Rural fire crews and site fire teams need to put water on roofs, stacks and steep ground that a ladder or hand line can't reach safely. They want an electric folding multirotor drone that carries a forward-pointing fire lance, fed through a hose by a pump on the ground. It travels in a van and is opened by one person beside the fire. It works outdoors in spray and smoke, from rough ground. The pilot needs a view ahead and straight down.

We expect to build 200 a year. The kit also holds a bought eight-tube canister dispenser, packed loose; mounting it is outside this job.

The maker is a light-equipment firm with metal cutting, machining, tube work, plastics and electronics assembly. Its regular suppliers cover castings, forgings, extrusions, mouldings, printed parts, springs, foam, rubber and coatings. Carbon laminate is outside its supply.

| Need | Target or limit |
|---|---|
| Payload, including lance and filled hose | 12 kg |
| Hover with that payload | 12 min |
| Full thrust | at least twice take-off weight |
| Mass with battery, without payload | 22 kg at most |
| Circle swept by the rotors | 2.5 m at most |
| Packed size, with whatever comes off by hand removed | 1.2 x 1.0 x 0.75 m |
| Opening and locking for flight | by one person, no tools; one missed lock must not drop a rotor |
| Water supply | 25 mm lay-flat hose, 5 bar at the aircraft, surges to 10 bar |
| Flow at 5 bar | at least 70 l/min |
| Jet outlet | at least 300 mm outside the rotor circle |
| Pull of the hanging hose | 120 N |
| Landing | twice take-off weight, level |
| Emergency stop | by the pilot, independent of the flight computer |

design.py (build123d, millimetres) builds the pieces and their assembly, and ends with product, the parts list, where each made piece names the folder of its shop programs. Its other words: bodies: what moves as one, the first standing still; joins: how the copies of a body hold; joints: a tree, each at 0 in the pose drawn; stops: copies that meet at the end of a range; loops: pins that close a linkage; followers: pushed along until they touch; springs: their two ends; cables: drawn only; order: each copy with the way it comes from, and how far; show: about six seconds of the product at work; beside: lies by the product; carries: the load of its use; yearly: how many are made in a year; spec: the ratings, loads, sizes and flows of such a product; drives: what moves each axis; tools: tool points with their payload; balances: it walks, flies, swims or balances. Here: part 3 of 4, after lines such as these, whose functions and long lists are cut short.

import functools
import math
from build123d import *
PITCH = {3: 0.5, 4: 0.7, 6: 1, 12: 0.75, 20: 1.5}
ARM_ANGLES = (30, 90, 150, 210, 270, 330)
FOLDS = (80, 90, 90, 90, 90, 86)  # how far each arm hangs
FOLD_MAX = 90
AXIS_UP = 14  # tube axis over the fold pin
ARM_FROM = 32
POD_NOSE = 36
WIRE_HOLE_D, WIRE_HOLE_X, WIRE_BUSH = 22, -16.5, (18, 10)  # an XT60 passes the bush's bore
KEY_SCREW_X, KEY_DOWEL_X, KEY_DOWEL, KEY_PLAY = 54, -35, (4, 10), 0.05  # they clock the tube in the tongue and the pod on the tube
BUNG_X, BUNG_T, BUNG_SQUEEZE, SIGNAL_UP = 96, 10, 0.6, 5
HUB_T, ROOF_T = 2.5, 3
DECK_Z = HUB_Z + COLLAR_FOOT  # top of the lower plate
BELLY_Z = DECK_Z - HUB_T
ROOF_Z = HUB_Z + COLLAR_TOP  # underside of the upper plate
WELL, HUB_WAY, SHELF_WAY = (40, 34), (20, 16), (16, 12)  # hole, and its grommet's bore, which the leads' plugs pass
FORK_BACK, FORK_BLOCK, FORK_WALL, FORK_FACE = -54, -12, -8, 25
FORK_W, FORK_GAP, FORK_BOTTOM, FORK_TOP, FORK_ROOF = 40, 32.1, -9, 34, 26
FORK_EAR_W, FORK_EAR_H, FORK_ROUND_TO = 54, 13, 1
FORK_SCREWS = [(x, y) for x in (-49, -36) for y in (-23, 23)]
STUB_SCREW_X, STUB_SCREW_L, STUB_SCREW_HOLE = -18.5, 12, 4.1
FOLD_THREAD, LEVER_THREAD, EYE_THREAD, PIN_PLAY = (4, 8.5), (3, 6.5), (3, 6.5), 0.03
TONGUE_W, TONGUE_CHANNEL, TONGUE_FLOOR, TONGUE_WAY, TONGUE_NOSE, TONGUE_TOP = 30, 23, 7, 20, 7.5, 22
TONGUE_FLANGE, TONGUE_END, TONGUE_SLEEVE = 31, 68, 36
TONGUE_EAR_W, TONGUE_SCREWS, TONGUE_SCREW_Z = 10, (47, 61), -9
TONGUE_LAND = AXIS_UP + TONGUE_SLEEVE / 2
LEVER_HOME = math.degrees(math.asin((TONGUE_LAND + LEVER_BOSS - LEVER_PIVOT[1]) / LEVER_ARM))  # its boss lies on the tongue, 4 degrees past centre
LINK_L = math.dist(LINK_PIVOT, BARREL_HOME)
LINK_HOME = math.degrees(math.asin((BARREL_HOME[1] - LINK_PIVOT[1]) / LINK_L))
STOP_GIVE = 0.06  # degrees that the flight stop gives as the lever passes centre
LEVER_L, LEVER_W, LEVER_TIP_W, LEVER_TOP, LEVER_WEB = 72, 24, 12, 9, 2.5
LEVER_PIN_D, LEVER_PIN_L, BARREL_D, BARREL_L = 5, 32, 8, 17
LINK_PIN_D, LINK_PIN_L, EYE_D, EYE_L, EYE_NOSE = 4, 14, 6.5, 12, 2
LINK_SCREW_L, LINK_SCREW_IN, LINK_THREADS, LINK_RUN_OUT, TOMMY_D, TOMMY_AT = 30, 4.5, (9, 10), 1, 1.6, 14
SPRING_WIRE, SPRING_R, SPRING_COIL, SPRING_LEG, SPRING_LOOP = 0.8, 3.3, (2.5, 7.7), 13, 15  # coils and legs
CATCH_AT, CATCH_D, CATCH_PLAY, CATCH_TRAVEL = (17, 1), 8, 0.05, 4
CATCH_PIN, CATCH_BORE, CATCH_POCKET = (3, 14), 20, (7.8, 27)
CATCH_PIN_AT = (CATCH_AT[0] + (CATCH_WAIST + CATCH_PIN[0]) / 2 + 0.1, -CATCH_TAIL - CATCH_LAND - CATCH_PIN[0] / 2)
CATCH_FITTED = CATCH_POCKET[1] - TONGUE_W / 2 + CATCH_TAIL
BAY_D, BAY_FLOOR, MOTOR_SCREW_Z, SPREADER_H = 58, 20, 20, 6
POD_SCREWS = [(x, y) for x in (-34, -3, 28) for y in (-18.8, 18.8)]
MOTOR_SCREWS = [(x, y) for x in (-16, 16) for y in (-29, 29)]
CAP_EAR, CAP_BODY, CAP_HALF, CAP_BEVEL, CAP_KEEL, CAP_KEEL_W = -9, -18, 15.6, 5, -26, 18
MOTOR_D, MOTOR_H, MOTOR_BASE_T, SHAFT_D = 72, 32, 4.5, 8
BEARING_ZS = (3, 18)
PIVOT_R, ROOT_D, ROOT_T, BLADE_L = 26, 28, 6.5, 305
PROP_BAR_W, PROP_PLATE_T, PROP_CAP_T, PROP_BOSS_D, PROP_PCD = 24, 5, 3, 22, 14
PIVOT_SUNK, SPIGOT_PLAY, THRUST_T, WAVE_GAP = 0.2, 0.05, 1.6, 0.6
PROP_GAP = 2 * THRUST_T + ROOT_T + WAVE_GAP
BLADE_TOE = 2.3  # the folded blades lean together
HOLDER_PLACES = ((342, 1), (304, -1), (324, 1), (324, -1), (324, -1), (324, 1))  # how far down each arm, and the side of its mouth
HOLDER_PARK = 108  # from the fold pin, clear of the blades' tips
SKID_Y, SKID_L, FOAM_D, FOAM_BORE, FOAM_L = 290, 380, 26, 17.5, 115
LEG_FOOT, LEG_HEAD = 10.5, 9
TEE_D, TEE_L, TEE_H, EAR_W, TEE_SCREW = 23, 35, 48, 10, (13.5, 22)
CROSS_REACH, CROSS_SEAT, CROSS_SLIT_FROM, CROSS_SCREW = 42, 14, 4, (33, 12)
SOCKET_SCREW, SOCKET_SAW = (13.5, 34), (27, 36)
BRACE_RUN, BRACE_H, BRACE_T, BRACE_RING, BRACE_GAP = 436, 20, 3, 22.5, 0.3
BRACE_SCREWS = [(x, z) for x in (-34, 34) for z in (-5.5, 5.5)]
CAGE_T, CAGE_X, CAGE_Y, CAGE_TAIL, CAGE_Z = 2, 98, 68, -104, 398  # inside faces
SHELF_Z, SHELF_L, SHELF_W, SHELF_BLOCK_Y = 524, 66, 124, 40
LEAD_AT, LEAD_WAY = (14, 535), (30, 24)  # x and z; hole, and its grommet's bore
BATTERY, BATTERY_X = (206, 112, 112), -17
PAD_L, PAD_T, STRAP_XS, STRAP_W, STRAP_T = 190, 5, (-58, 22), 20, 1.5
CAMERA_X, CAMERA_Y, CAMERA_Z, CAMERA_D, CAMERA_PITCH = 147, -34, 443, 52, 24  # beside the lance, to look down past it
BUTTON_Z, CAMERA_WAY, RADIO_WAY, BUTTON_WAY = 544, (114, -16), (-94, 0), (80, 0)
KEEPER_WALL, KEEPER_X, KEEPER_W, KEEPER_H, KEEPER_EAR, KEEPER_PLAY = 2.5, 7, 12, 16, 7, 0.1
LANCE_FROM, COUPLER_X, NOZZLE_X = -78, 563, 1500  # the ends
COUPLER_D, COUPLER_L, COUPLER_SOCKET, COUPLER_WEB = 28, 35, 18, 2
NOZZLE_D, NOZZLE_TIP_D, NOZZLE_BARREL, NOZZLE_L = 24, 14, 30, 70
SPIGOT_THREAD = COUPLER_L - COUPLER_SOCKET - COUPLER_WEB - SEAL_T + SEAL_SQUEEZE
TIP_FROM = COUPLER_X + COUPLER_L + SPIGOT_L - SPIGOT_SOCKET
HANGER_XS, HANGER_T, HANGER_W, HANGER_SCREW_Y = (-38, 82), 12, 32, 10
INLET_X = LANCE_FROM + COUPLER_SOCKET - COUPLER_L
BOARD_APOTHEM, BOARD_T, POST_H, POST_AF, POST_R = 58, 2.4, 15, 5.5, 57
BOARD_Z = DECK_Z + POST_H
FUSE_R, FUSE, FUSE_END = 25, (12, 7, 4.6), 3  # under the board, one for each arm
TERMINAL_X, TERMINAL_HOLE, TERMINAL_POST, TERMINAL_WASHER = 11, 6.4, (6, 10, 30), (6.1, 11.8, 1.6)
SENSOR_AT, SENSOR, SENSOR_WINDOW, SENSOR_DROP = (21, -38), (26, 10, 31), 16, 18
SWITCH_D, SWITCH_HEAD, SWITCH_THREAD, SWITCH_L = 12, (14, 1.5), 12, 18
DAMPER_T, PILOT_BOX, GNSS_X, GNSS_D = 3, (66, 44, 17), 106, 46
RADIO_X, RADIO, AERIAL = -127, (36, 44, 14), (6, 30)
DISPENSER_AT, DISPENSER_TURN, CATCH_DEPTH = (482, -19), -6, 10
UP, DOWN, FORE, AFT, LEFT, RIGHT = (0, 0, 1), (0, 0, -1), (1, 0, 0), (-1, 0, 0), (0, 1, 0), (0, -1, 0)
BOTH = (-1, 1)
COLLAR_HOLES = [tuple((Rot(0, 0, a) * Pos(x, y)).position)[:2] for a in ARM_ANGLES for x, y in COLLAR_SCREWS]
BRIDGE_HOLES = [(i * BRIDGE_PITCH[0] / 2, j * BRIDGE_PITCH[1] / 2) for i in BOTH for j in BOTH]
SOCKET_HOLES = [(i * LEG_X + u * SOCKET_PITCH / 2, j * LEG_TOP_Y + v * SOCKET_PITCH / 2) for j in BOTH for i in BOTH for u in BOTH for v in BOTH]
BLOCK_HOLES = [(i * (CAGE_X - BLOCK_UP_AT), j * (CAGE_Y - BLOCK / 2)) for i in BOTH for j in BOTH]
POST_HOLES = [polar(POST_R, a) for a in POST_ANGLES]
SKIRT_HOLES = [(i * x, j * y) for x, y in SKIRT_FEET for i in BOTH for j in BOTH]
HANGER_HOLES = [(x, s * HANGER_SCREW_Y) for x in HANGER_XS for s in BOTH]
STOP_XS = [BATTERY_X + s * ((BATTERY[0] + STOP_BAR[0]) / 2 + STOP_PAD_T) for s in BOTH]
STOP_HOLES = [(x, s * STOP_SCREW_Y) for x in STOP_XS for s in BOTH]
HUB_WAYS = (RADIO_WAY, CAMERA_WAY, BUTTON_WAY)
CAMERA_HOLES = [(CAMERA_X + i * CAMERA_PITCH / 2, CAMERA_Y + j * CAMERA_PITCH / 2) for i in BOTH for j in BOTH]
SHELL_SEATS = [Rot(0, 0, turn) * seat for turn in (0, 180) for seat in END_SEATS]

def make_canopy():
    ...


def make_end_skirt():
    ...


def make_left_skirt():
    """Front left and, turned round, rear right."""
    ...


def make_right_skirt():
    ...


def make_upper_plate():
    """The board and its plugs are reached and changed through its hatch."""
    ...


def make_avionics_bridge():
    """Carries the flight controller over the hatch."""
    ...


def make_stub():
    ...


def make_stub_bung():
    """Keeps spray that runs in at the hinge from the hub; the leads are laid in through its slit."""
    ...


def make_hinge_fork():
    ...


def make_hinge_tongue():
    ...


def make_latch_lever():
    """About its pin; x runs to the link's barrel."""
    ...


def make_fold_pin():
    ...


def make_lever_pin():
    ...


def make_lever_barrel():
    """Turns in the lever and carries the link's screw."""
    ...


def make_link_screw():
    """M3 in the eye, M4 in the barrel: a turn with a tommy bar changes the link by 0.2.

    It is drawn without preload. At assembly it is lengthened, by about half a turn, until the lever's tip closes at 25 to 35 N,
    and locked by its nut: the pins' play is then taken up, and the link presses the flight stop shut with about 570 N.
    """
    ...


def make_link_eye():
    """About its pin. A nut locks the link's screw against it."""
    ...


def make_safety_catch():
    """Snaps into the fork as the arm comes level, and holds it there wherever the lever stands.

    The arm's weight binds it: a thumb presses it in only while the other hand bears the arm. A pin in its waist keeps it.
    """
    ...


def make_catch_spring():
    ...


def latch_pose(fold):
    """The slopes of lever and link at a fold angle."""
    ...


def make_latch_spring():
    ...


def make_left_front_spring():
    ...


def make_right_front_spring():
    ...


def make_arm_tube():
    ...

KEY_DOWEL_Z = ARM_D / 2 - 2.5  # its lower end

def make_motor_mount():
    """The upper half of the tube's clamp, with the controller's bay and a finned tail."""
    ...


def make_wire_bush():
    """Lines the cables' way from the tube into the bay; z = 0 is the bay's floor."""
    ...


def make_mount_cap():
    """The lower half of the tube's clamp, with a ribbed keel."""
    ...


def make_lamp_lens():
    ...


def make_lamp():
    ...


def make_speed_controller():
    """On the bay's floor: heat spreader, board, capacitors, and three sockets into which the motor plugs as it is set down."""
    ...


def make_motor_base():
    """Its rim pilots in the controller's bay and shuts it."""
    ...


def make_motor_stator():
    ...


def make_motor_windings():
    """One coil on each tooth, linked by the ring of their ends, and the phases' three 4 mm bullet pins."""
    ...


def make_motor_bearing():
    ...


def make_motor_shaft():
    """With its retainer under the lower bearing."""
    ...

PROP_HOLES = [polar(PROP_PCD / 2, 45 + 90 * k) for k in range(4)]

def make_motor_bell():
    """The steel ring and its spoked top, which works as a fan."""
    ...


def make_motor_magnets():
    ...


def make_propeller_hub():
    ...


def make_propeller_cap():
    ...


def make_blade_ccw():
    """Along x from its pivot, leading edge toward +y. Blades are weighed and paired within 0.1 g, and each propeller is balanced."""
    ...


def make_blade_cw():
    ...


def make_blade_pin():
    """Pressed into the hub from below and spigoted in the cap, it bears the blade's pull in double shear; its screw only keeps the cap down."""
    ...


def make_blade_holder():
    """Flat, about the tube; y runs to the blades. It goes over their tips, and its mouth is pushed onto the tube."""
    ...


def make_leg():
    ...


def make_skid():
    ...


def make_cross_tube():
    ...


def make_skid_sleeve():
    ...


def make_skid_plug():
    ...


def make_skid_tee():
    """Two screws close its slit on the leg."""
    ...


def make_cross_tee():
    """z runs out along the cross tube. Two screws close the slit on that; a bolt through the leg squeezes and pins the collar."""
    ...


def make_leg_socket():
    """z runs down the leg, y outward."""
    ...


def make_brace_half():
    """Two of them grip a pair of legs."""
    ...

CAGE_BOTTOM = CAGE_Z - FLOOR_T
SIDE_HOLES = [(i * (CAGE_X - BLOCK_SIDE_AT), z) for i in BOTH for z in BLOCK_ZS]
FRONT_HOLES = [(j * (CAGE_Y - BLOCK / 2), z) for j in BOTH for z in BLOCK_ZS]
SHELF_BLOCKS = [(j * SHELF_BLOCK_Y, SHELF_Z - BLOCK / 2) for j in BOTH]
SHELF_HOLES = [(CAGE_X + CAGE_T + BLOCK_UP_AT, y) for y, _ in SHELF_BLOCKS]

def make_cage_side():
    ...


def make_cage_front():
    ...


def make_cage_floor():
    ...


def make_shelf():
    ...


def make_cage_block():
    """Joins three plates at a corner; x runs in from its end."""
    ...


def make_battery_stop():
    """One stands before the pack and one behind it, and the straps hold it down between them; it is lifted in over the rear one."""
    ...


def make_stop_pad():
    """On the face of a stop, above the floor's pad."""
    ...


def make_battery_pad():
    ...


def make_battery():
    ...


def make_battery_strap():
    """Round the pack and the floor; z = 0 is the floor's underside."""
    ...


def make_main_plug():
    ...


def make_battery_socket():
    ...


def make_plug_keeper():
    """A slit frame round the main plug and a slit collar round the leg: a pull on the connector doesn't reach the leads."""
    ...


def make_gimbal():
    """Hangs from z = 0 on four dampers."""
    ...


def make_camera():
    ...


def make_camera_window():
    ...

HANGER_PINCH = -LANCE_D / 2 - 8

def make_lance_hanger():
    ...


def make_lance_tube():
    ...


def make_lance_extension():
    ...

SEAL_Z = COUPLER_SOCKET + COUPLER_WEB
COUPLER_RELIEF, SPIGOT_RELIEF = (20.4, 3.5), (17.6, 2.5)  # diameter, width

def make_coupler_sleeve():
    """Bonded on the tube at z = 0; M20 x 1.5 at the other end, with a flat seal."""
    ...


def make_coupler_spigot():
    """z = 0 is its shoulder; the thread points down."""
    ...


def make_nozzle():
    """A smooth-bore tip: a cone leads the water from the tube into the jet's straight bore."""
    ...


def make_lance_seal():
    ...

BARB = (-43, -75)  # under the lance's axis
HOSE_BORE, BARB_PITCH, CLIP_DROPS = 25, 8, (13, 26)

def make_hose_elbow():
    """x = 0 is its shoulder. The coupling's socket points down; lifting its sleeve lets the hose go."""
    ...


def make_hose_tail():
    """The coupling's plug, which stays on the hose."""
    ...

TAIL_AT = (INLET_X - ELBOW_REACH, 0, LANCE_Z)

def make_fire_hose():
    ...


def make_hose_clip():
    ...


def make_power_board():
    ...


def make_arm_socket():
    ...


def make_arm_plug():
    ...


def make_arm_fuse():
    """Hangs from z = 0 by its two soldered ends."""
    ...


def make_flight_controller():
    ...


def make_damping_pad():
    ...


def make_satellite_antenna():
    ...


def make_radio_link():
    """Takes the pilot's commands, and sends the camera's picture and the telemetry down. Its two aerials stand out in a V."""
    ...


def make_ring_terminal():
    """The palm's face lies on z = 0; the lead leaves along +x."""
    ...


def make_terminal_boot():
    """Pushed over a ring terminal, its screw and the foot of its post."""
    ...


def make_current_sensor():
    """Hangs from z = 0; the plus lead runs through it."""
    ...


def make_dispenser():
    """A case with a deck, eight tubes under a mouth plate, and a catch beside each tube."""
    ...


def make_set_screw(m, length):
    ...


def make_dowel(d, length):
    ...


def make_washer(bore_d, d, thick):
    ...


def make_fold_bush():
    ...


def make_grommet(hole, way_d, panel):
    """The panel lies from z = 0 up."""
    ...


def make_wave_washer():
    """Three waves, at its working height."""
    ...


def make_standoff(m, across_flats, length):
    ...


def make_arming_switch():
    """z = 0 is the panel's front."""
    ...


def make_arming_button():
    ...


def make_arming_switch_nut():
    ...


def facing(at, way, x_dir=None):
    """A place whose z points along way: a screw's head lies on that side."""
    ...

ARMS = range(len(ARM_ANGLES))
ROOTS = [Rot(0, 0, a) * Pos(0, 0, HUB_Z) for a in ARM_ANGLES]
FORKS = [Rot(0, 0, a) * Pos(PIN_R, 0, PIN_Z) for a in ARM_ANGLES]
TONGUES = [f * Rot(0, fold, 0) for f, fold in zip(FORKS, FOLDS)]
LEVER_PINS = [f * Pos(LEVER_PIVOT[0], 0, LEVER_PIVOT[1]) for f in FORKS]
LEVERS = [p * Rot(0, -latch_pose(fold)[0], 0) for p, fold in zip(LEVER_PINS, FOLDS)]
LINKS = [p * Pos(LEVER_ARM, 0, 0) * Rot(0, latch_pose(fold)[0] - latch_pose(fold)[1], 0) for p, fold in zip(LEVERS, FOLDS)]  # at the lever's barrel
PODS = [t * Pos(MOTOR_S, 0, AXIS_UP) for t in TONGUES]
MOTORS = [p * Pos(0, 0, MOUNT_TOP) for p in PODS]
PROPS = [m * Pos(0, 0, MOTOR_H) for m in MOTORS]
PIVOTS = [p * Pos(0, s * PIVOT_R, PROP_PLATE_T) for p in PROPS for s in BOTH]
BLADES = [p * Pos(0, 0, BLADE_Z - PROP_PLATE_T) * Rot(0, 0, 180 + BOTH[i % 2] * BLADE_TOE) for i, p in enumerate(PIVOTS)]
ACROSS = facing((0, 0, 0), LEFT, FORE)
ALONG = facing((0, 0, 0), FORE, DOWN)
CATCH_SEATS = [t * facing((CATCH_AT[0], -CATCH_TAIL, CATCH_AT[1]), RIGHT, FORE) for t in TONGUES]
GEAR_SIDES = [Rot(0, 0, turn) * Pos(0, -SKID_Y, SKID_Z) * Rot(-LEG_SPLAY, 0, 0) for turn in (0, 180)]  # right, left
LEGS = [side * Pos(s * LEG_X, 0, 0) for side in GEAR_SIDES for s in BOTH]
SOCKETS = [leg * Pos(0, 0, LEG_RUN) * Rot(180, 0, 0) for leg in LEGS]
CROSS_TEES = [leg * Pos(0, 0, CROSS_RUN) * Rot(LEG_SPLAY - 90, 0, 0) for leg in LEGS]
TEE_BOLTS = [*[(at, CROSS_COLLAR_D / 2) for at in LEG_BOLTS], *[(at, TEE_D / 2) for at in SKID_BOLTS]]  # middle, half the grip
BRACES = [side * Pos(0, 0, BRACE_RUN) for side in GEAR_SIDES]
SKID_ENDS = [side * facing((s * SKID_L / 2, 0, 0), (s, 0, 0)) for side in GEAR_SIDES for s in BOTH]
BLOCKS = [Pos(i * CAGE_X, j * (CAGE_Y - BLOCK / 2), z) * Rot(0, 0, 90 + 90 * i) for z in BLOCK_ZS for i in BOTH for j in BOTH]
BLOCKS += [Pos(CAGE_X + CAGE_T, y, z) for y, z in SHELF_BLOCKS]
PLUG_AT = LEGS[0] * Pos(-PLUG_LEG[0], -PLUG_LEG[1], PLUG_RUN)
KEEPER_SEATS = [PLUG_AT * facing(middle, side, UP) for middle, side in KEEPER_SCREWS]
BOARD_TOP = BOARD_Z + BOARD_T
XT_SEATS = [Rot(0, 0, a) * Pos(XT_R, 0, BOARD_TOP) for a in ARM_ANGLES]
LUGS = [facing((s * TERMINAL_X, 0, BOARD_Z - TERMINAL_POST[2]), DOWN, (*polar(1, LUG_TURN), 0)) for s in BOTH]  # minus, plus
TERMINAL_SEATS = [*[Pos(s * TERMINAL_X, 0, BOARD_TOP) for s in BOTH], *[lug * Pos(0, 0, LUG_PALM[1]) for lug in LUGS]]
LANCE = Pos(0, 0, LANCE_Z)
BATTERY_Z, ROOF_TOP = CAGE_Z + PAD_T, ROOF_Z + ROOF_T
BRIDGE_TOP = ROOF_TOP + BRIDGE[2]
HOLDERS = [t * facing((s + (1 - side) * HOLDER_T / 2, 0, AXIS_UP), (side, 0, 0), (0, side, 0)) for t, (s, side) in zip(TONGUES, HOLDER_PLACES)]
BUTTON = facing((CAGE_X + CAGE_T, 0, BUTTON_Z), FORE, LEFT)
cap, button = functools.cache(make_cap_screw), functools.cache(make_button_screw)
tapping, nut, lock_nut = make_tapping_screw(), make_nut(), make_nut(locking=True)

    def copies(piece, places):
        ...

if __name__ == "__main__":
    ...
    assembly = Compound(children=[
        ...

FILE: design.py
        Pos(0, 0, ROOF_Z) * make_upper_plate(),  # Upper plate-1
        Location() * make_canopy(),  # Canopy-1
        *copies(make_end_skirt(), [Rot(0, 0, 0), Rot(0, 0, 180)]),  # End skirt
        *copies(make_left_skirt(), [Rot(0, 0, 0), Rot(0, 0, 180)]),  # Left skirt
        *copies(make_right_skirt(), [Rot(0, 0, 0), Rot(0, 0, 180)]),  # Right skirt
        *copies(tapping, SHELL_SEATS),  # Canopy screw
        *copies(tapping, [facing((x, y, BELLY_Z), DOWN) for x, y in SKIRT_HOLES]),  # Skirt screw
        *copies(make_stub(), ROOTS),  # Stub
        *copies(make_stub_bung(), [f * facing((BUNG_X, 0, 0), FORE, LEFT) for f in ROOTS]),  # Stub bung
        *copies(button(4, 10), [facing((x, y, BELLY_Z), DOWN) for x, y in COLLAR_HOLES]),  # Lower plate screw, thread lock
        *copies(button(4, 10), [Pos(x, y, ROOF_TOP) for x, y in COLLAR_HOLES]),  # Upper plate screw, thread lock
        Pos(0, 0, ROOF_TOP) * make_avionics_bridge(),  # Avionics bridge-1
        *copies(button(3, 5), [Pos(x, y, BRIDGE_TOP) for x, y in BRIDGE_HOLES]),  # Bridge screw, thread lock
        *copies(make_hinge_fork(), FORKS),  # Hinge fork
        *copies(button(3, 12), [f * Pos(x, y, AXIS_UP + FORK_EAR_H / 2) for f in FORKS for x, y in FORK_SCREWS]),  # Fork screw, thread lock
        *copies(make_set_screw(4, STUB_SCREW_L), [f * facing((STUB_SCREW_X, s * (FORK_EAR_W / 2 - 0.5), AXIS_UP), (0, s, 0)) for f in FORKS for s in BOTH]),  # Stub screw, thread lock
        *copies(make_fold_pin(), [f * ACROSS for f in FORKS]),  # Fold pin
        *copies(make_washer(4.3, 12, 1), [f * facing((0, s * FORK_W / 2, 0), (0, s, 0)) for f in FORKS for s in BOTH]),  # Fold washer
        *copies(button(4, 8), [f * facing((0, s * (FORK_W / 2 + 1), 0), (0, s, 0)) for f in FORKS for s in BOTH]),  # Fold screw, thread lock
        *copies(make_lever_pin(), [p * ACROSS for p in LEVER_PINS]),  # Lever pin
        *copies(make_washer(3.2, 7, 0.5), [p * facing((0, s * LEVER_PIN_L / 2, 0), (0, s, 0)) for p in LEVER_PINS for s in BOTH]),  # Lever washer
        *copies(button(3, 6), [p * facing((0, s * (LEVER_PIN_L / 2 + 0.5), 0), (0, s, 0)) for p in LEVER_PINS for s in BOTH]),  # Lever screw, thread lock
        LEVER_PINS[0] * make_left_front_spring(),  # Left front latch spring-1
        *copies(make_latch_spring(), LEVER_PINS[1:-1]),  # Latch spring
        LEVER_PINS[-1] * make_right_front_spring(),  # Right front latch spring-1
        *copies(make_latch_lever(), LEVERS),  # Latch lever
        *copies(make_lever_barrel(), [p * ACROSS for p in LINKS]),  # Lever barrel
        *copies(make_link_screw(), [p * Pos(EYE_L - LINK_SCREW_IN - LINK_L, 0, 0) * ALONG for p in LINKS]),  # Link screw
        *copies(nut, [p * facing((EYE_L - LINK_L, 0, 0), FORE, UP) for p in LINKS]),  # Link nut
        *copies(make_link_eye(), [p * Pos(-LINK_L, 0, 0) * ALONG for p in LINKS]),  # Link eye
        *copies(make_dowel(LINK_PIN_D, LINK_PIN_L), [p * Pos(-LINK_L, -LINK_PIN_L / 2, 0) * ACROSS for p in LINKS]),  # Link pin
        *copies(make_hinge_tongue(), TONGUES),  # Hinge tongue
        *copies(make_fold_bush(), [t * facing((0, s * TONGUE_W / 2, 0), (0, s, 0)) for t in TONGUES for s in BOTH]),  # Fold bush
        *copies(make_catch_spring(), [seat * Pos(0, 0, -CATCH_FITTED) for seat in CATCH_SEATS]),  # Catch spring
        *copies(make_safety_catch(), CATCH_SEATS),  # Safety catch
        *copies(make_dowel(*CATCH_PIN), [t * Pos(*CATCH_PIN_AT, FORK_WALL + 0.5) for t in TONGUES]),  # Catch pin
        *copies(button(3, 5), [t * Pos(KEY_SCREW_X, 0, TONGUE_LAND) for t in TONGUES]),  # Key screw, thread lock
        *copies(cap(3, 10), [t * facing((x, -EAR_W / 2, TONGUE_SCREW_Z), RIGHT) for t in TONGUES for x in TONGUE_SCREWS]),  # Tongue screw, thread lock
        *copies(make_arm_tube(), [t * Pos(ARM_FROM, 0, AXIS_UP) for t in TONGUES]),  # Arm tube
        *copies(make_motor_mount(), PODS),  # Motor mount
        *copies(make_dowel(*KEY_DOWEL), [p * Pos(KEY_DOWEL_X, 0, KEY_DOWEL_Z) for p in PODS]),  # Key dowel
        *copies(make_mount_cap(), PODS),  # Mount cap
        *copies(cap(3, 16), [p * facing((x, y, CAP_EAR), DOWN) for p in PODS for x, y in POD_SCREWS]),  # Mount screw, thread lock
        *copies(make_wire_bush(), [p * Pos(WIRE_HOLE_X, 0, BAY_FLOOR) for p in PODS]),  # Wire bush
        *copies(make_speed_controller(), [p * Pos(0, 0, BAY_FLOOR) for p in PODS]),  # Speed controller
        *copies(make_lamp_lens(), [p * Pos(POD_NOSE, 0, 0) * ALONG for p in PODS]),  # Lamp lens
        *copies(make_lamp(), [p * Pos(POD_NOSE, 0, 0) * ALONG for p in PODS]),  # Lamp
        *copies(make_motor_base(), MOTORS),  # Motor base
        *copies(make_motor_stator(), MOTORS),  # Motor stator
        *copies(make_motor_windings(), MOTORS),  # Motor windings
        *copies(make_motor_bearing(), [m * Pos(0, 0, z) for m in MOTORS for z in BEARING_ZS]),  # Motor bearing
        *copies(make_motor_shaft(), MOTORS),  # Motor shaft
        *copies(make_motor_bell(), MOTORS),  # Motor bell
        *copies(make_motor_magnets(), MOTORS),  # Motor magnets
        *copies(cap(3, 20), [p * facing((x, y, MOTOR_SCREW_Z), DOWN) for p in PODS for x, y in MOTOR_SCREWS]),  # Motor screw, thread lock
        *copies(make_propeller_hub(), PROPS),  # Propeller hub
        *copies(make_propeller_cap(), [p * Pos(0, 0, PROP_PLATE_T + PROP_GAP) for p in PROPS]),  # Propeller cap
        *copies(button(3, 25), [p * Pos(x, y, PROP_PLATE_T + PROP_GAP + PROP_CAP_T) for p in PROPS for x, y in PROP_HOLES]),  # Hub screw, thread lock
        *copies(make_blade_pin(), [p * Pos(0, 0, -PROP_PLATE_T) for p in PIVOTS]),  # Blade pin
        *copies(make_washer(12.4, 20, THRUST_T), [p * Pos(0, 0, z) for p in PIVOTS for z in (0, THRUST_T + ROOT_T)]),  # Thrust washer
        *copies(make_wave_washer(), [p * Pos(0, 0, PROP_GAP - WAVE_GAP) for p in PIVOTS]),  # Wave washer
        *copies(button(4, 8), [p * Pos(0, 0, PROP_GAP + PROP_CAP_T) for p in PIVOTS]),  # Pivot screw, thread lock
        *copies(make_blade_ccw(), [b for i, b in enumerate(BLADES) if i // 2 % 2 == 0]),  # Blade CCW
        *copies(make_blade_cw(), [b for i, b in enumerate(BLADES) if i // 2 % 2 == 1]),  # Blade CW
        *copies(make_blade_holder(), HOLDERS),  # Blade holder
        *copies(make_leg_socket(), SOCKETS),  # Leg socket
        *copies(cap(3, 8), [Pos(x, y, DECK_Z) for x, y in SOCKET_HOLES]),  # Socket screw, thread lock
        *copies(cap(3, 10), [s * facing((EAR_W / 2, -SOCKET_SCREW[0], SOCKET_SCREW[1]), FORE) for s in SOCKETS]),  # Socket pinch screw, thread lock
        *copies(make_leg(), [leg * Pos(0, 0, LEG_FOOT) for leg in LEGS]),  # Leg
        *copies(make_skid_tee(), LEGS),  # Skid tee
        *copies(cap(3, 10), [leg * facing((s * TEE_SCREW[0], -EAR_W / 2, TEE_SCREW[1]), RIGHT) for leg in LEGS for s in BOTH]),  # Skid tee screw, thread lock
        *copies(make_skid(), [side * Pos(-SKID_L / 2, 0, 0) * ALONG for side in GEAR_SIDES]),  # Skid

        *copies(make_skid_sleeve(), [end * Pos(0, 0, -FOAM_L) for end in SKID_ENDS]),  # Skid sleeve
        *copies(make_skid_plug(), SKID_ENDS),  # Skid plug
        *copies(make_cross_tee(), CROSS_TEES),  # Cross tee
        *copies(cap(3, 10), [t * facing((EAR_W / 2, s * CROSS_SCREW[1], CROSS_SCREW[0]), FORE) for t in CROSS_TEES for s in BOTH]),  # Cross tee screw, thread lock
        *copies(make_cross_tube(), [t * Pos(0, 0, CROSS_SEAT) for t in CROSS_TEES[:2]]),  # Cross tube
        *copies(button(3, 30), [at * Pos(0, 0, half) for at, half in TEE_BOLTS]),  # Tee bolt
        *copies(lock_nut, [at * facing((0, 0, -half), DOWN, FORE) for at, half in TEE_BOLTS]),  # Tee nut
        *copies(make_brace_half(), [b * Rot(0, 0, turn) for b in BRACES for turn in (0, 180)]),  # Brace half
        *copies(button(3, 12), [b * facing((x, -BRACE_T - BRACE_GAP, z), RIGHT) for b in BRACES for x, z in BRACE_SCREWS]),  # Brace screw
        *copies(lock_nut, [b * facing((x, BRACE_T + BRACE_GAP, z), LEFT, UP) for b in BRACES for x, z in BRACE_SCREWS]),  # Brace nut
        *copies(make_cage_block(), BLOCKS),  # Cage block
        *copies(button(3, 8), [Pos(x, y, DECK_Z) for x, y in BLOCK_HOLES]),  # Cage top screw, thread lock
        *copies(make_cage_side(), [facing((0, y, 0), RIGHT, FORE) for y in (-CAGE_Y, CAGE_Y + CAGE_T)]),  # Cage side
        *copies(button(3, 8), [facing((x, j * (CAGE_Y + CAGE_T), z), (0, j, 0)) for j in BOTH for x, z in SIDE_HOLES]),  # Cage side screw, thread lock
        facing((CAGE_X, 0, 0), FORE, LEFT) * make_cage_front(),  # Cage front-1
        *copies(button(3, 8), [facing((CAGE_X + CAGE_T, y, z), FORE) for y, z in FRONT_HOLES]),  # Cage front screw, thread lock
        Pos(0, 0, CAGE_BOTTOM) * make_cage_floor(),  # Cage floor-1
        *copies(button(3, 8), [facing((x, y, CAGE_BOTTOM), DOWN) for x, y in BLOCK_HOLES]),  # Cage floor screw, thread lock
        Pos(0, 0, SHELF_Z) * make_shelf(),  # Shelf-1
        *copies(button(3, 8), [facing((CAGE_X, y, z), AFT) for y, z in SHELF_BLOCKS]),  # Shelf block screw, thread lock
        *copies(button(3, 6), [Pos(x, y, SHELF_Z + CAGE_T) for x, y in SHELF_HOLES + CAMERA_HOLES]),  # Shelf screw, thread lock
        Pos(CAMERA_X, CAMERA_Y, SHELF_Z) * make_gimbal(),  # Gimbal-1
        Pos(CAMERA_X, CAMERA_Y, CAMERA_Z) * make_camera(),  # Camera-1
        Pos(CAMERA_X + CAMERA_D / 2 + 1, CAMERA_Y, CAMERA_Z) * ALONG * make_camera_window(),  # Camera window-1
        BUTTON * make_arming_switch(),  # Arming switch-1
        BUTTON * make_arming_button(),  # Arming button-1
        BUTTON * make_arming_switch_nut(),  # Arming switch nut-1
        facing((LEAD_AT[0], -CAGE_Y, LEAD_AT[1]), RIGHT) * make_grommet(*LEAD_WAY, CAGE_T),  # Cage grommet-1
        Pos(0, 0, BELLY_Z) * make_grommet(*WELL, HUB_T),  # Well grommet-1
        *copies(make_grommet(*HUB_WAY, HUB_T), [Pos(*at, BELLY_Z) for at in HUB_WAYS]),  # Hub grommet
        Pos(*CAMERA_WAY, SHELF_Z) * make_grommet(*SHELF_WAY, CAGE_T),  # Shelf grommet-1
        *copies(make_battery_stop(), [Pos(x, 0, CAGE_Z) for x in STOP_XS]),  # Battery stop
        *copies(make_stop_pad(), [Pos(x, 0, CAGE_Z) * Rot(0, 0, turn) for x, turn in zip(STOP_XS, (0, 180))]),  # Stop pad
        *copies(button(3, 8), [facing((x, y, CAGE_BOTTOM), DOWN) for x, y in STOP_HOLES]),  # Stop screw, thread lock
        Pos(0, 0, CAGE_Z) * make_battery_pad(),  # Battery pad-1
        Pos(BATTERY_X, 0, BATTERY_Z) * make_battery(),  # Battery-1
        *copies(make_battery_strap(), [Pos(x, 0, CAGE_BOTTOM) for x in STRAP_XS]),  # Battery strap
        PLUG_AT * make_plug_keeper(),  # Plug keeper-1
        *copies(button(3, 12), [seat * Pos(0, 0, KEEPER_EAR / 2) for seat in KEEPER_SEATS]),  # Keeper screw
        *copies(lock_nut, [seat * facing((0, 0, -KEEPER_EAR / 2), DOWN, LEFT) for seat in KEEPER_SEATS]),  # Keeper nut
        PLUG_AT * make_main_plug(),  # Main plug-1
        PLUG_AT * Rot(0, 0, 180) * make_battery_socket(),  # Battery socket-1
        *copies(make_lance_hanger(), [LANCE * Pos(x, 0, 0) for x in HANGER_XS]),  # Lance hanger
        *copies(button(3, 8), [Pos(x, y, CAGE_Z) for x, y in HANGER_HOLES]),  # Hanger screw, thread lock
        *copies(cap(3, 10), [LANCE * facing((x, -EAR_W / 2, HANGER_PINCH), RIGHT) for x in HANGER_XS]),  # Hanger pinch screw, thread lock
        LANCE * Pos(LANCE_FROM, 0, 0) * ALONG * make_lance_tube(),  # Lance tube-1
        *copies(make_coupler_sleeve(), [LANCE * facing((LANCE_FROM + COUPLER_SOCKET, 0, 0), AFT), LANCE * facing((COUPLER_X, 0, 0), FORE)]),  # Coupler sleeve
        *copies(make_lance_seal(), [LANCE * facing((LANCE_FROM - COUPLER_WEB, 0, 0), AFT), LANCE * facing((COUPLER_X + SEAL_Z, 0, 0), FORE)]),  # Lance seal
        LANCE * Pos(COUPLER_X + COUPLER_L, 0, 0) * ALONG * make_coupler_spigot(),  # Coupler spigot-1
        LANCE * Pos(TIP_FROM, 0, 0) * ALONG * make_lance_extension(),  # Lance extension-1
        LANCE * Pos(NOZZLE_X - NOZZLE_L, 0, 0) * ALONG * make_nozzle(),  # Nozzle-1
        LANCE * Pos(INLET_X, 0, 0) * make_hose_elbow(),  # Hose elbow-1
        Pos(*TAIL_AT) * make_hose_tail(),  # Hose tail-1
        Location() * make_fire_hose(),  # Fire hose-1
        *copies(make_hose_clip(), [Pos(*TAIL_AT) * Pos(0, 0, BARB[0] - drop) for drop in CLIP_DROPS]),  # Hose clip
        *copies(make_standoff(3, POST_AF, POST_H), [Pos(x, y, DECK_Z) for x, y in POST_HOLES]),  # Board post
        *copies(button(3, 8), [facing((x, y, BELLY_Z), DOWN) for x, y in POST_HOLES]),  # Post screw, thread lock
        Pos(0, 0, BOARD_Z) * make_power_board(),  # Power board-1
        *copies(button(3, 8), [Pos(x, y, BOARD_TOP) for x, y in POST_HOLES]),  # Board screw, thread lock
        *copies(make_standoff(*TERMINAL_POST), [Pos(lug.position) for lug in LUGS]),  # Terminal post
        *copies(make_ring_terminal(), LUGS),  # Ring terminal
        *copies(make_washer(*TERMINAL_WASHER), TERMINAL_SEATS),  # Terminal washer
        *copies(button(6, 12), [seat * Pos(0, 0, TERMINAL_WASHER[2]) for seat in TERMINAL_SEATS]),  # Terminal screw
        *copies(make_terminal_boot(), LUGS),  # Terminal boot
        *copies(make_arm_socket(), XT_SEATS),  # Arm socket
        *copies(make_arm_plug(), [seat * Pos(17, 0, 0) for seat in XT_SEATS]),  # Arm plug
        *copies(make_arm_fuse(), [Rot(0, 0, a) * Pos(FUSE_R, 0, BOARD_Z) for a in ARM_ANGLES]),  # Arm fuse
        Pos(0, 0, BRIDGE_TOP) * make_damping_pad(),  # Damping pad-1
        Pos(0, 0, BRIDGE_TOP + DAMPER_T) * make_flight_controller(),  # Flight controller-1
        *copies(make_satellite_antenna(), [Pos(s * GNSS_X, 0, ROOF_TOP) for s in BOTH]),  # Satellite antenna
        facing((RADIO_X, 0, BELLY_Z), DOWN, FORE) * make_radio_link(),  # Radio link-1
        Pos(*SENSOR_AT, BELLY_Z) * make_current_sensor(),  # Current sensor-1
        Pos(*DISPENSER_AT) * Rot(0, 0, DISPENSER_TURN) * make_dispenser(),  # Dispenser-1
    ])


# ---------------------------------------------------------------- the product

def point(frame, x=0, y=0, z=0):
    return [round(v, 3) for v in (frame * Pos(x, y, z)).position]


def way(frame, along):
    return [round(v, 5) for v in (frame * Pos(*along)).position - frame.position]


def of(name, k, each=1):
    """The copies of a piece that belong to the k-th arm, leg or side."""
    return [f"{name}-{k * each + i + 1}" for i in range(each)]


def every(name, count):
    return of(name, 0, count)


def blades(k):
    return of("Blade CW" if k % 2 else "Blade CCW", k // 2, 2)


SPRINGS = ["Left front latch spring-1", *every("Latch spring", 4), "Right front latch spring-1"]
BLACK, CARBON, BLUE, STEEL = "black anodised", "#1b1b1d paint", "#1450d2 paint", "stainless steel"
MOTOR = "brushless outrunner motor 6218, 150 KV, sensorless, 3.5 N m peak, shaft 8"
GIMBAL = "gimbal camera 12 V 4 W with tilt servo and encoder"
PUSH_BUTTON = "panel push button 12 mm, latching, flush, 2 A"
MAIN_CONNECTOR = "anti-spark connector with two 10 mm contacts, for 16 mm2, 180 A lasting, 400 A peak"
HOSE_COUPLING = "swivel elbow M20x1.5 with ball-lock quick coupling and tail for 25 mm hose, 16 bar"


def made(folder, material, finish, **more):
    return {"folder": folder, "material": material, "finish": finish, **more}


def bought(name, finish, material, grams, **more):
    return {"bought": name, "finish": finish, "material": material, "grams": grams, **more}


def fastener(name, finish="blackened steel"):
    return {"bought": name, "finish": finish}


def thread(d, start, end, male=False):
    return {"male": male, "d": d, "pitch": PITCH[d], "from": list(start), "to": list(end)}


AL, AL_HARD, NYLON, INOX = "aluminium 6061-T6", "aluminium 7075-T6", "PA6-GF30", "stainless steel 303"
INOX_HARD = "stainless steel 420"
PIECES = {
    "Lower plate": made("lower_plate", AL_HARD, CARBON),
    "Upper plate": made("upper_plate", AL_HARD, CARBON),
    "Avionics bridge": made("avionics_bridge", AL, BLACK),
    "Canopy": made("canopy", "ASA", BLUE),
    "End skirt": made("end_skirt", "PA12", BLUE),
    "Left skirt": made("left_skirt", "PA12", BLUE),
    "Right skirt": made("right_skirt", "PA12", BLUE),
    "Stub": made("stub", "aluminium A356", CARBON),
    "Stub bung": made("stub_bung", "foam", "#202221 foam"),
    "Hinge fork": made("hinge_fork", AL, BLACK),
    "Hinge tongue": made("hinge_tongue", AL, BLACK),
    "Latch lever": made("latch_lever", AL, BLACK),
    "Fold pin": made("fold_pin", INOX_HARD, STEEL),
    "Lever pin": made("lever_pin", INOX_HARD, STEEL),
    "Lever barrel": made("lever_barrel", INOX_HARD, STEEL, threads=[thread(4, (-BARREL_D / 2, 0, 0), (BARREL_D / 2, 0, 0))]),
    "Link screw": made("link_screw", INOX_HARD, STEEL, threads=[thread(3, (0, 0, LINK_THREADS[0]), (0, 0, 0), male=True),
                                                                thread(4, (0, 0, LINK_SCREW_L - LINK_THREADS[1]), (0, 0, LINK_SCREW_L), male=True)]),
    "Link eye": made("link_eye", INOX, STEEL, threads=[thread(3, (0, 0, EYE_L), (0, 0, EYE_L - EYE_THREAD[1]))]),
    "Safety catch": made("safety_catch", INOX, "blackened steel"),
    "Catch spring": made("catch_spring", "stainless steel 304", STEEL),
    "Latch spring": made("latch_spring", "stainless spring steel 301", STEEL, flexible=True),
    "Left front latch spring": made("left_front_spring", "stainless spring steel 301", STEEL, flexible=True),
    "Right front latch spring": made("right_front_spring", "stainless spring steel 301", STEEL, flexible=True),
    "Arm tube": made("arm_tube", AL, BLACK),
    "Motor mount": made("motor_mount", AL, BLACK),
    "Mount cap": made("mount_cap", AL, BLACK),
    "Lamp lens": made("lamp_lens", "PC", "clear"),
    "Propeller hub": made("propeller_hub", AL, BLACK),
    "Propeller cap": made("propeller_cap", AL, BLACK),
    "Blade pin": made("blade_pin", AL_HARD, BLACK),
    "Blade CCW": made("blade_ccw", NYLON, "#222224 plastic"),
    "Blade CW": made("blade_cw", NYLON, "#222224 plastic"),
    "Blade holder": made("blade_holder", "foam", "#202221 foam"),
    "Leg socket": made("leg_socket", AL, BLACK),
    "Leg": made("leg", AL_HARD, BLACK),
    "Skid": made("skid", AL_HARD, BLACK),
    "Cross tube": made("cross_tube", AL, BLACK),
    "Skid tee": made("skid_tee", AL, BLACK),
    "Cross tee": made("cross_tee", AL, BLACK),
    "Brace half": made("brace_half", AL, BLACK),
    "Skid sleeve": made("skid_sleeve", "foam", "#202221 foam"),
    "Cage block": made("cage_block", AL, BLACK),
    "Cage side": made("cage_side", AL, BLACK),
    "Cage front": made("cage_front", AL, BLACK),
    "Cage floor": made("cage_floor", AL_HARD, BLACK),
    "Shelf": made("shelf", AL, BLACK),
    "Plug keeper": made("plug_keeper", "PA12", "#2a2c2c paint"),
    "Battery stop": made("battery_stop", AL, BLACK),
    "Battery pad": made("battery_pad", "foam", "#202221 foam"),
    "Lance hanger": made("lance_hanger", AL, BLACK),
    "Lance tube": made("lance_tube", AL, BLACK),
    "Lance extension": made("lance_extension", AL, BLACK),
    "Coupler sleeve": made("coupler_sleeve", AL, "aluminium", threads=[thread(20, (0, 0, COUPLER_L), (0, 0, SEAL_Z + COUPLER_RELIEF[1]))]),
    "Coupler spigot": made("coupler_spigot", AL, "aluminium", threads=[thread(20, (0, 0, -SPIGOT_RELIEF[1]), (0, 0, -SPIGOT_THREAD), male=True)]),
    "Nozzle": made("nozzle", AL, "aluminium"),
    "Power board": made("power_board", "FR4", "green"),
    "Motor base": bought(MOTOR, BLACK, "aluminium", 58, threads=[thread(3, (x, y, 0), (x, y, MOTOR_BASE_T)) for x, y in MOTOR_SCREWS]),
    "Motor stator": bought(MOTOR, "#39603c paint", "silicon steel", 120),
    "Motor windings": bought(MOTOR, "copper", "copper", 85),
    "Motor bearing": bought(MOTOR, "steel", "bearing steel", 7),
    "Motor shaft": bought(MOTOR, "steel", "stainless steel", 14),
    "Motor bell": bought(MOTOR, BLACK, "aluminium and steel", 85, threads=[thread(3, (x, y, MOTOR_H), (x, y, MOTOR_H - 7)) for x, y in PROP_HOLES]),
    "Motor magnets": bought(MOTOR, "nickel", "neodymium", 45),
    "Speed controller": bought("potted brushless speed controller 12S 80 A, with 12 V lamp output", "#14301c plastic", "FR4 and aluminium", 42),
    "Lamp": bought("potted LED navigation lamp module 12 V 1 W, IP67", "white plastic", "aluminium", 3),
    "Battery": bought("lithium polymer battery 12S 44.4 V 22 Ah 25 C, with protection board, thermistor and 250 A slow fuse in its plus lead", "#18181a plastic", "lithium polymer", 6000),
    "Stop pad": bought("self-adhesive foam tape 10 x 2, 60 long", "#202221 foam", "foam", 0.2),
    "Battery strap": bought("hook-and-loop battery strap 20 x 650", "black fabric", "fabric", 12),
    "Main plug": bought(MAIN_CONNECTOR, "#2a2c2c plastic", "PA6 and brass", 34),
    "Battery socket": bought(MAIN_CONNECTOR, "#2a2c2c plastic", "PA6 and brass", 32),
    "Arm socket": bought("XT60PW board socket, 60 A peak", "yellow plastic", "PA6 and brass", 4),
    "Arm plug": bought("XT60 cable plug, 60 A peak", "yellow plastic", "PA6 and brass", 4),
    "Arm fuse": bought("surface-mount fuse 60 A, 75 V DC", "white plastic", "ceramic and copper", 1.2),
    "Flight controller": bought("flight controller 5 V 2.5 W, with gyroscopes, accelerometers and barometer", "grey anodised", "aluminium", 70),
    "Damping pad": bought("self-adhesive damping foam pad 60 x 38 x 3", "grey foam", "foam", 2),
    "Satellite antenna": bought("GNSS antenna module 5 V 0.5 W, RTK with moving-base heading", "black plastic", "ABS", 32),
    "Radio link": bought("radio air unit 2.4 GHz 5 V 2 W: control receiver with stop output, video and telemetry transmitter, two aerials", "black anodised", "aluminium", 40),
    "Current sensor": bought("Hall current sensor 400 A, 5 V, window 16", "black plastic", "PA6 and copper", 20),
    "Arming switch": bought(PUSH_BUTTON, STEEL, "stainless steel 304", 5, threads=[thread(12, (0, 0, 0), (0, 0, -SWITCH_THREAD), male=True)]),
    "Arming button": bought(PUSH_BUTTON, STEEL, "stainless steel 304", 0.8),
    "Arming switch nut": bought(PUSH_BUTTON, "nickel", "nickel brass", 1.1, threads=[thread(12, (0, 0, -2), (0, 0, -5))]),
    "Gimbal": bought(GIMBAL, "#1b1b1d plastic", "aluminium", 95, threads=[thread(3, (x - CAMERA_X, y - CAMERA_Y, 0), (x - CAMERA_X, y - CAMERA_Y, -5)) for x, y in CAMERA_HOLES]),
    "Camera": bought(GIMBAL, "#1b1b1d plastic", "ABS", 75),
    "Camera window": bought("protective glass 18 x 2, coated", "clear", "glass", 1.3),
    **{f"{name} grommet": bought(f"open wiring grommet, hole {hole}, bore {way_d}, panel {panel}", "black rubber", "rubber EPDM", grams, flexible=True)
       for name, (hole, way_d), panel, grams in (("Cage", LEAD_WAY, CAGE_T, 2.3), ("Well", WELL, HUB_T, 3.5), ("Hub", HUB_WAY, HUB_T, 1.4), ("Shelf", SHELF_WAY, CAGE_T, 1))},
    "Wire bush": bought("flanged rubber cable sleeve, hole 22, bore 18, 10 long", "black rubber", "rubber EPDM", 2),
    **{name: bought(f"hexagon standoff M{m} x {length}, female-female, {flats} across flats, brass", "brass", "brass", grams,
                    threads=[thread(m, (0, 0, z), (0, 0, length / 2)) for z in (0, length)])
       for name, (m, flats, length), grams in (("Board post", (3, POST_AF, POST_H), 2.6), ("Terminal post", TERMINAL_POST, 16))},
    "Ring terminal": bought("bare ring terminal 16 mm2, M6", "tin", "copper, tinned", 4.9),
    "Terminal washer": bought("spring lock washer M6, DIN 127 B, 6.1 x 11.8 x 1.6", STEEL, "stainless spring steel", 0.9),
    "Terminal boot": bought("insulating boot for an M6 ring terminal, 16 mm2", "black rubber", "rubber EPDM", 3),
    "Skid plug": bought("rubber end plug for an 18 x 1.5 tube, head 22", "black rubber", "rubber EPDM", 2),
    "Lance seal": bought("flat sealing washer 14 x 20 x 2, EPDM", "black rubber", "rubber EPDM", 0.4),
    "Hose elbow": bought(HOSE_COUPLING, "aluminium", "aluminium", 64, threads=[thread(20, (SPIGOT_RELIEF[1], 0, 0), (SPIGOT_THREAD - 1, 0, 0), male=True)]),
    "Hose tail": bought(HOSE_COUPLING, "aluminium", "aluminium", 35),
    "Fire hose": bought("lay-flat fire hose 25 mm, 16 bar, woven jacket", "#e6e3d6 fabric", "fabric", 1200),
    "Hose clip": bought("worm-drive hose clip 20-32 x 9", STEEL, "stainless steel", 14),
    "Dispenser": bought("eight-tube canister dispenser", "#262628 plastic", "aluminium and carbon laminate", 1900),
    "Fold bush": bought("flanged composite bush 8 x 10 x 7.5, flange 15", "steel", "steel, bronze and PTFE", 2.4),
    "Fold washer": bought("large washer ISO7093 M4, 12 x 1, stainless", STEEL, "stainless steel", 0.8),
    "Lever washer": fastener("ISO7089 M3", STEEL),
    "Thrust washer": bought("nylon washer 12.4 x 20 x 1.6", "black plastic", "PA6", 0.35),
    "Wave washer": bought("wave spring washer 12.3 x 18 x 0.2, for 12 mm shaft, 25 N", STEEL, "stainless spring steel", 0.2, flexible=True),
    "Link nut": fastener("ISO4032 M3", STEEL),
    **{name: fastener("ISO10511 M3", STEEL) for name in ("Brace nut", "Keeper nut", "Tee nut")},
    "Tee bolt": fastener("ISO7380 M3x30", STEEL),
    "Canopy screw": fastener("TAPPING 2.9x9.5", STEEL),
    "Skirt screw": fastener("TAPPING 2.9x9.5", STEEL),
    "Terminal screw": fastener("ISO7380 M6x12", STEEL),
    "Stub screw, thread lock": fastener("ISO4026 M4x12", STEEL),
    **{name: fastener("ISO7380 M3x5", STEEL) for name in ("Bridge screw, thread lock", "Key screw, thread lock")},
    "Link pin": fastener("ISO2338 4x14", STEEL),
    "Catch pin": fastener("ISO2338 3x14", STEEL),
    "Key dowel": fastener("ISO2338 4x10", STEEL),
    "Mount screw, thread lock": fastener("ISO4762 M3x16", STEEL),
    "Motor screw, thread lock": fastener("ISO4762 M3x20", STEEL),
    "Socket screw, thread lock": fastener("ISO4762 M3x8", STEEL),
    "Hub screw, thread lock": fastener("ISO7380 M3x25", STEEL),
    **{name: fastener("ISO7380 M4x8", STEEL) for name in ("Fold screw, thread lock", "Pivot screw, thread lock")},
    **{name: fastener("ISO7380 M4x10", STEEL) for name in ("Lower plate screw, thread lock", "Upper plate screw, thread lock")},
    **{name: fastener("ISO4762 M3x10", STEEL) for name in ("Tongue screw, thread lock", "Socket pinch screw, thread lock", "Skid tee screw, thread lock", "Cross tee screw, thread lock", "Hanger pinch screw, thread lock")},
    **{name: fastener("ISO7380 M3x12", STEEL) for name in ("Fork screw, thread lock", "Brace screw", "Keeper screw")},
    **{name: fastener("ISO7380 M3x6", STEEL) for name in ("Lever screw, thread lock", "Shelf screw, thread lock")},
    **{name: fastener("ISO7380 M3x8", STEEL) for name in ("Cage top screw, thread lock", "Cage side screw, thread lock", "Cage front screw, thread lock", "Cage floor screw, thread lock", "Shelf block screw, thread lock", "Hanger screw, thread lock", "Stop screw, thread lock", "Post screw, thread lock", "Board screw, thread lock")},
}


def motor_copies(k, turning):
    names = ("Motor shaft", "Motor bell", "Motor magnets") if turning else ("Motor base", "Motor stator", "Motor windings")
    return [f"{name}-{k + 1}" for name in names] + ([] if turning else of("Motor bearing", k, 2))


def arm_bodies(k):
    n = k + 1
    return {
        f"arm {n}": [f"{name}-{n}" for name in ("Hinge tongue", "Link pin", "Catch pin", "Catch spring", "Key screw, thread lock", "Arm tube", "Motor mount", "Key dowel", "Mount cap",
                                                "Wire bush", "Speed controller", "Lamp lens", "Lamp")]
        + of("Fold bush", k, 2) + of("Tongue screw, thread lock", k, 2) + of("Mount screw, thread lock", k, 6) + of("Motor screw, thread lock", k, 4) + motor_copies(k, False),
        f"catch {n}": [f"Safety catch-{n}"],
        f"lever {n}": [f"Latch lever-{n}"],
        f"link {n}": [f"{name}-{n}" for name in ("Link screw", "Link nut", "Lever barrel", "Link eye")],
        f"rotor {n}": motor_copies(k, True) + [f"Propeller hub-{n}", f"Propeller cap-{n}"] + of("Hub screw, thread lock", k, 4)
        + of("Thrust washer", k, 4) + [copy for name in ("Blade pin", "Wave washer", "Pivot screw, thread lock") for copy in of(name, k, 2)],
        f"blade {n}a": blades(k)[:1],
        f"blade {n}b": blades(k)[1:],
        f"holder {n}": [f"Blade holder-{n}"],
    }


BLADE_OPEN = 90 + BLADE_TOE
BLADE_RANGE = [-3, 211]  # from the other blade to the hub's boss


def link_range(k):
    """The link's turn in the lever, from the fully folded arm to the lever's home past centre."""
    lever, link = latch_pose(FOLDS[k])
    return [a - b - (lever - link) for a, b in (latch_pose(FOLD_MAX), (LEVER_HOME, LINK_HOME))]


def arm_joints(k):
    n, across, rotor_axis = k + 1, way(FORKS[k], LEFT), way(PODS[k], UP)
    clear = {f"holder {n}": HOLDER_PLACES[k][0] - HOLDER_PARK, f"fold {n}": FOLDS[k]}
    joints = [
        # Catch and latch hold the level arm. Folded, it hangs on its stop, or short of it on the friction of its bushes and leads
        {"name": f"fold {n}", "type": "hinge", "on": "frame", "moves": f"arm {n}", "at": point(FORKS[k]), "axis": way(FORKS[k], RIGHT),
         "range": [FOLDS[k] - FOLD_MAX, FOLDS[k] + STOP_GIVE], "holds_by": [f"Safety catch-{n}", f"Hinge fork-{n}"]},
        {"name": f"catch {n}", "type": "slide", "on": f"arm {n}", "moves": f"catch {n}", "at": point(CATCH_SEATS[k]), "axis": across, "range": [0, CATCH_TRAVEL]},
        # With the arm level, a thumb presses the lever 8 degrees further, through centre, onto the tongue; its spring keeps it there.
        {"name": f"lever {n}", "type": "hinge", "on": "frame", "moves": f"lever {n}", "at": point(LEVER_PINS[k]), "axis": across},
        {"name": f"link {n}", "type": "hinge", "on": f"lever {n}", "moves": f"link {n}", "at": point(LINKS[k]), "axis": across,
         "range": link_range(k), "holds_by": [f"Latch lever-{n}", SPRINGS[k]]},
        # Once it is clear of the blades' tips, the holder is pulled off the tube sideways, and it doesn't fly
        {"name": f"holder {n}", "type": "slide", "on": f"arm {n}", "moves": f"holder {n}", "at": point(HOLDERS[k]), "axis": way(TONGUES[k], AFT),
         "range": [0, HOLDER_PLACES[k][0] - TONGUE_END], "holds_by": [f"Blade holder-{n}", f"Arm tube-{n}"]},
        {"name": f"rotor {n}", "type": "hinge", "on": f"arm {n}", "moves": f"rotor {n}", "at": point(MOTORS[k]), "axis": rotor_axis,
         "after": {**clear, f"blade {n}a": BLADE_OPEN, f"blade {n}b": BLADE_OPEN}},
    ]
    for i, (side, s) in enumerate(zip("ab", BOTH)):
        joints.append({"name": f"blade {n}{side}", "type": "hinge", "on": f"rotor {n}", "moves": f"blade {n}{side}", "at": point(BLADES[2 * k + i]),
                       "axis": way(PODS[k], (0, 0, -s)), "range": BLADE_RANGE, "after": clear, "holds_by": [of("Thrust washer", k, 4)[2 * i + 1], blades(k)[i]]})
    return joints


def arm_stops(k):
    n = k + 1
    return [*[{"joint": f"fold {n}", "at": at, "between": [f"Hinge tongue-{n}", f"Hinge fork-{n}"]} for at in (FOLDS[k] - FOLD_MAX, FOLDS[k])],
            *[{"joint": f"link {n}", "at": at, "between": [f"Hinge tongue-{n}", f"{name}-{n}"]} for at, name in zip(link_range(k), ("Hinge fork", "Latch lever"))],
            *[{"joint": f"catch {n}", "at": at, "between": [f"Safety catch-{n}", f"Catch pin-{n}"]} for at in (0, CATCH_TRAVEL)]]


def arm_springs(k):
    n = k + 1
    return [{"copy": SPRINGS[k], "from": ["frame", point(LEVER_PINS[k], -SPRING_LEG, SPRING_COIL[1] - SPRING_WIRE / 2, -SPRING_R)],
             "to": [f"lever {n}", point(LEVERS[k], SPRING_LOOP, 0, LEVER_TOP + SPRING_WIRE / 2)]},
            {"copy": f"Catch spring-{n}", "from": [f"arm {n}", point(CATCH_SEATS[k], z=-CATCH_FITTED)], "to": [f"catch {n}", point(CATCH_SEATS[k])]}]


def arm_joins(k):
    n = k + 1
    return [[f"Hinge fork-{n}", f"Stub-{n}", "clamp"], [f"Hinge tongue-{n}", f"Arm tube-{n}", "clamp"], [f"Mount cap-{n}", f"Arm tube-{n}", "clamp"],
            *[[copy, f"Hinge tongue-{n}", "press"] for copy in (*of("Fold bush", k, 2), f"Link pin-{n}", f"Catch pin-{n}")],  # the bushes are sold oversize for their reamed seats
            [f"Key dowel-{n}", f"Motor mount-{n}", "press"], [f"Stub bung-{n}", f"Stub-{n}", "press"], *[[copy, f"Propeller hub-{n}", "press"] for copy in of("Blade pin", k, 2)],
            [f"Wire bush-{n}", f"Motor mount-{n}", "press"], [f"Speed controller-{n}", f"Motor mount-{n}", "glue"], [f"Lamp lens-{n}", f"Arm tube-{n}", "glue"], [f"Lamp-{n}", f"Lamp lens-{n}", "glue"],
            [f"Arm socket-{n}", "Power board-1", "solder"], [f"Arm fuse-{n}", "Power board-1", "solder"],
            [f"Arm plug-{n}", f"Arm socket-{n}", "press"]]  # held by its sprung pins, and pulled by hand


CROSS_TUBE_OF_LEG = (1, 2, 2, 1)
HUB_GROMMETS = ["Well grommet-1", *every("Hub grommet", len(HUB_WAYS))]
JOINS = [
    *[join for k in ARMS for join in arm_joins(k)],
    *[join for k in range(4) for join in (
        [f"Leg socket-{k + 1}", f"Leg-{k + 1}", "clamp"], [f"Skid tee-{k + 1}", f"Leg-{k + 1}", "clamp"], [f"Skid tee-{k + 1}", f"Skid-{k // 2 + 1}", "clamp"],
        [f"Cross tee-{k + 1}", f"Leg-{k + 1}", "clamp"], [f"Cross tee-{k + 1}", f"Cross tube-{CROSS_TUBE_OF_LEG[k]}", "clamp"], [f"Brace half-{k + 1}", f"Leg-{k + 1}", "clamp"],
        [f"Skid sleeve-{k + 1}", f"Skid-{k // 2 + 1}", "press"], [f"Skid plug-{k + 1}", f"Skid-{k // 2 + 1}", "press"])],
    *[[hanger, "Lance tube-1", "clamp"] for hanger in every("Lance hanger", 2)],
    *[[sleeve, "Lance tube-1", "glue"] for sleeve in every("Coupler sleeve", 2)],
    ["Coupler spigot-1", "Lance extension-1", "glue"], ["Nozzle-1", "Lance extension-1", "glue"],
    *[[clip, "Fire hose-1", "clamp"] for clip in every("Hose clip", 2)], ["Fire hose-1", "Hose tail-1", "press"],  # the clips squeeze the hose into four barbs
    ["Hose tail-1", "Hose elbow-1", "press"],  # the coupling's O-ring grips the tail, and its balls bear the pull
    ["Plug keeper-1", "Leg-1", "clamp"], ["Plug keeper-1", "Main plug-1", "clamp"],
    *[[f"Stop pad-{n}", f"Battery stop-{n}", "glue"] for n in (1, 2)], ["Battery pad-1", "Cage floor-1", "glue"], ["Camera window-1", "Camera-1", "glue"],
    *[[strap, held, "tie"] for strap in every("Battery strap", 2) for held in ("Battery-1", "Cage floor-1")],
    ["Cage grommet-1", "Cage side-1", "snap"], ["Shelf grommet-1", "Shelf-1", "snap"], *[[grommet, "Lower plate-1", "snap"] for grommet in HUB_GROMMETS],
    ["Damping pad-1", "Avionics bridge-1", "glue"], ["Flight controller-1", "Damping pad-1", "glue"], *[[antenna, "Upper plate-1", "glue"] for antenna in every("Satellite antenna", 2)],
    ["Radio link-1", "Lower plate-1", "glue"], ["Current sensor-1", "Lower plate-1", "glue"],
    *[[f"Terminal boot-{n}", f"Ring terminal-{n}", "press"] for n in (1, 2)],
]

WORLD = Location()


def put(copies, along, travel, frame=WORLD):
    return {"put": [copies] if isinstance(copies, str) else list(copies), "from": way(frame, along), "travel": travel}


def moves(copies, frame, *legs):
    return {"put": list(copies), "path": [way(frame, leg) for leg in legs]}


def group(name, *steps):
    return {"group": name, "steps": list(steps)}


def first(*copies):
    return {"put": list(copies)}


def both_sides(name, k, travel, frame):
    return [put(copy, (0, s, 0), travel, frame) for copy, s in zip(of(name, k, 2), BOTH)]


def arm_order(k):
    """One arm, built on the bench from its hinge outward."""
    n, fork, tongue, pod, link = k + 1, FORKS[k], TONGUES[k], PODS[k], LINKS[k]
    return [
        group(f"tongue {n}", first(f"Hinge tongue-{n}"), *both_sides("Fold bush", k, 10, tongue),
              put(f"Catch spring-{n}", RIGHT, 35, tongue), put(f"Safety catch-{n}", RIGHT, 25, tongue), put(f"Catch pin-{n}", DOWN, 20, tongue)),
        group(f"pod {n}", first(f"Motor mount-{n}"), put(f"Key dowel-{n}", DOWN, 25, pod), put(f"Wire bush-{n}", UP, 25, pod), put(f"Speed controller-{n}", UP, 25, pod),
              put(motor_copies(k, False) + motor_copies(k, True), UP, 20, pod), put(of("Motor screw, thread lock", k, 4), DOWN, 45, pod)),
        group(f"latch {n}", first(f"Latch lever-{n}"), put(f"Lever barrel-{n}", LEFT, 25, fork),
              *[put(f"Link {name}-{n}", AFT, 30, link) for name in ("screw", "nut", "eye")]),
        group(f"lamp {n}", first(f"Lamp lens-{n}"), put(f"Lamp-{n}", AFT, 12, pod)),
        group(f"propeller {n}", first(f"Propeller hub-{n}"), put(of("Blade pin", k, 2), DOWN, 25, pod), put(of("Thrust washer", k, 4)[::2], UP, 20, pod),
              *[put(blade, UP, 30, pod) for blade in blades(k)], put(of("Thrust washer", k, 4)[1::2], UP, 10, pod), put(of("Wave washer", k, 2), UP, 10, pod),
              put(f"Propeller cap-{n}", UP, 10, pod), put(of("Pivot screw, thread lock", k, 2), UP, 20, pod)),
        group(f"arm {n}", first(f"Hinge fork-{n}"), put(f"@tongue {n}", DOWN, 50, fork), put(f"Fold pin-{n}", LEFT, 45, fork),
              *both_sides("Fold washer", k, 10, fork), *both_sides("Fold screw, thread lock", k, 12, fork),
              put(f"@latch {n}", FORE, 30, fork), put(f"Link pin-{n}", LEFT, 30, fork), put(SPRINGS[k], UP, 20, fork), put(f"Lever pin-{n}", LEFT, 40, fork),
              *both_sides("Lever washer", k, 10, fork), *both_sides("Lever screw, thread lock", k, 10, fork),
              put(f"Stub-{n}", AFT, 50, fork), put(of("Fork screw, thread lock", k, 4), UP, 20, fork), *both_sides("Stub screw, thread lock", k, 15, fork),
              put(f"Arm tube-{n}", FORE, 45, tongue), put(f"Key screw, thread lock-{n}", UP, 10, tongue), put(of("Tongue screw, thread lock", k, 2), RIGHT, 25, tongue),
              put(f"Blade holder-{n}", FORE, 200, tongue),
              # with the arm held level, a cord draws the controller's leads and their plugs through tube, hinge and stub
              put(f"@pod {n}", UP, 25, pod), put(f"Mount cap-{n}", DOWN, 25, pod), put(of("Mount screw, thread lock", k, 6), DOWN, 25, pod),
              put(f"@lamp {n}", FORE, 15, pod), put(f"Stub bung-{n}", AFT, 30, fork),
              moves([f"@propeller {n}"], pod, (0, 0, 3.5), (340, 0, 0)),
              put(of("Hub screw, thread lock", k, 4), UP, 25, pod)),
    ]


ORDER = [
    first("Lower plate-1"), put(HUB_GROMMETS, UP, 12),
    put(every("Leg socket", 4), DOWN, 20), put(every("Socket screw, thread lock", 16), UP, 15),
    put(of("Cage block", 1, 4), DOWN, 20), put(every("Cage top screw, thread lock", 4), UP, 15),
    *[put(every(f"{name} skirt", 2), UP, 30) for name in ("End", "Left", "Right")], put(every("Skirt screw", len(SKIRT_HOLES)), DOWN, 15),
    put(every("Board post", 3), UP, 10), put(every("Post screw, thread lock", 3), DOWN, 15),
    group("board", first("Power board-1"), put(every("Arm socket", 6), UP, 15), put(every("Arm fuse", 6), DOWN, 10),
          put(every("Terminal post", 2), DOWN, 10), put(of("Terminal washer", 0, 2), UP, 10), put(of("Terminal screw", 0, 2), UP, 15)),
    put("@board", UP, 40), put(every("Board screw, thread lock", 3), UP, 15),
    put(["Radio link-1", "Current sensor-1"], DOWN, 20),
    *[put(f"Arm plug-{k + 1}", FORE, 12, ROOTS[k]) for k in ARMS],
    *[step for k in ARMS for step in (*arm_order(k), put(f"@arm {k + 1}", UP, 60))],
    put(every("Lower plate screw, thread lock", 24), DOWN, 15), put("Upper plate-1", UP, 20), put(every("Upper plate screw, thread lock", 24), UP, 15),
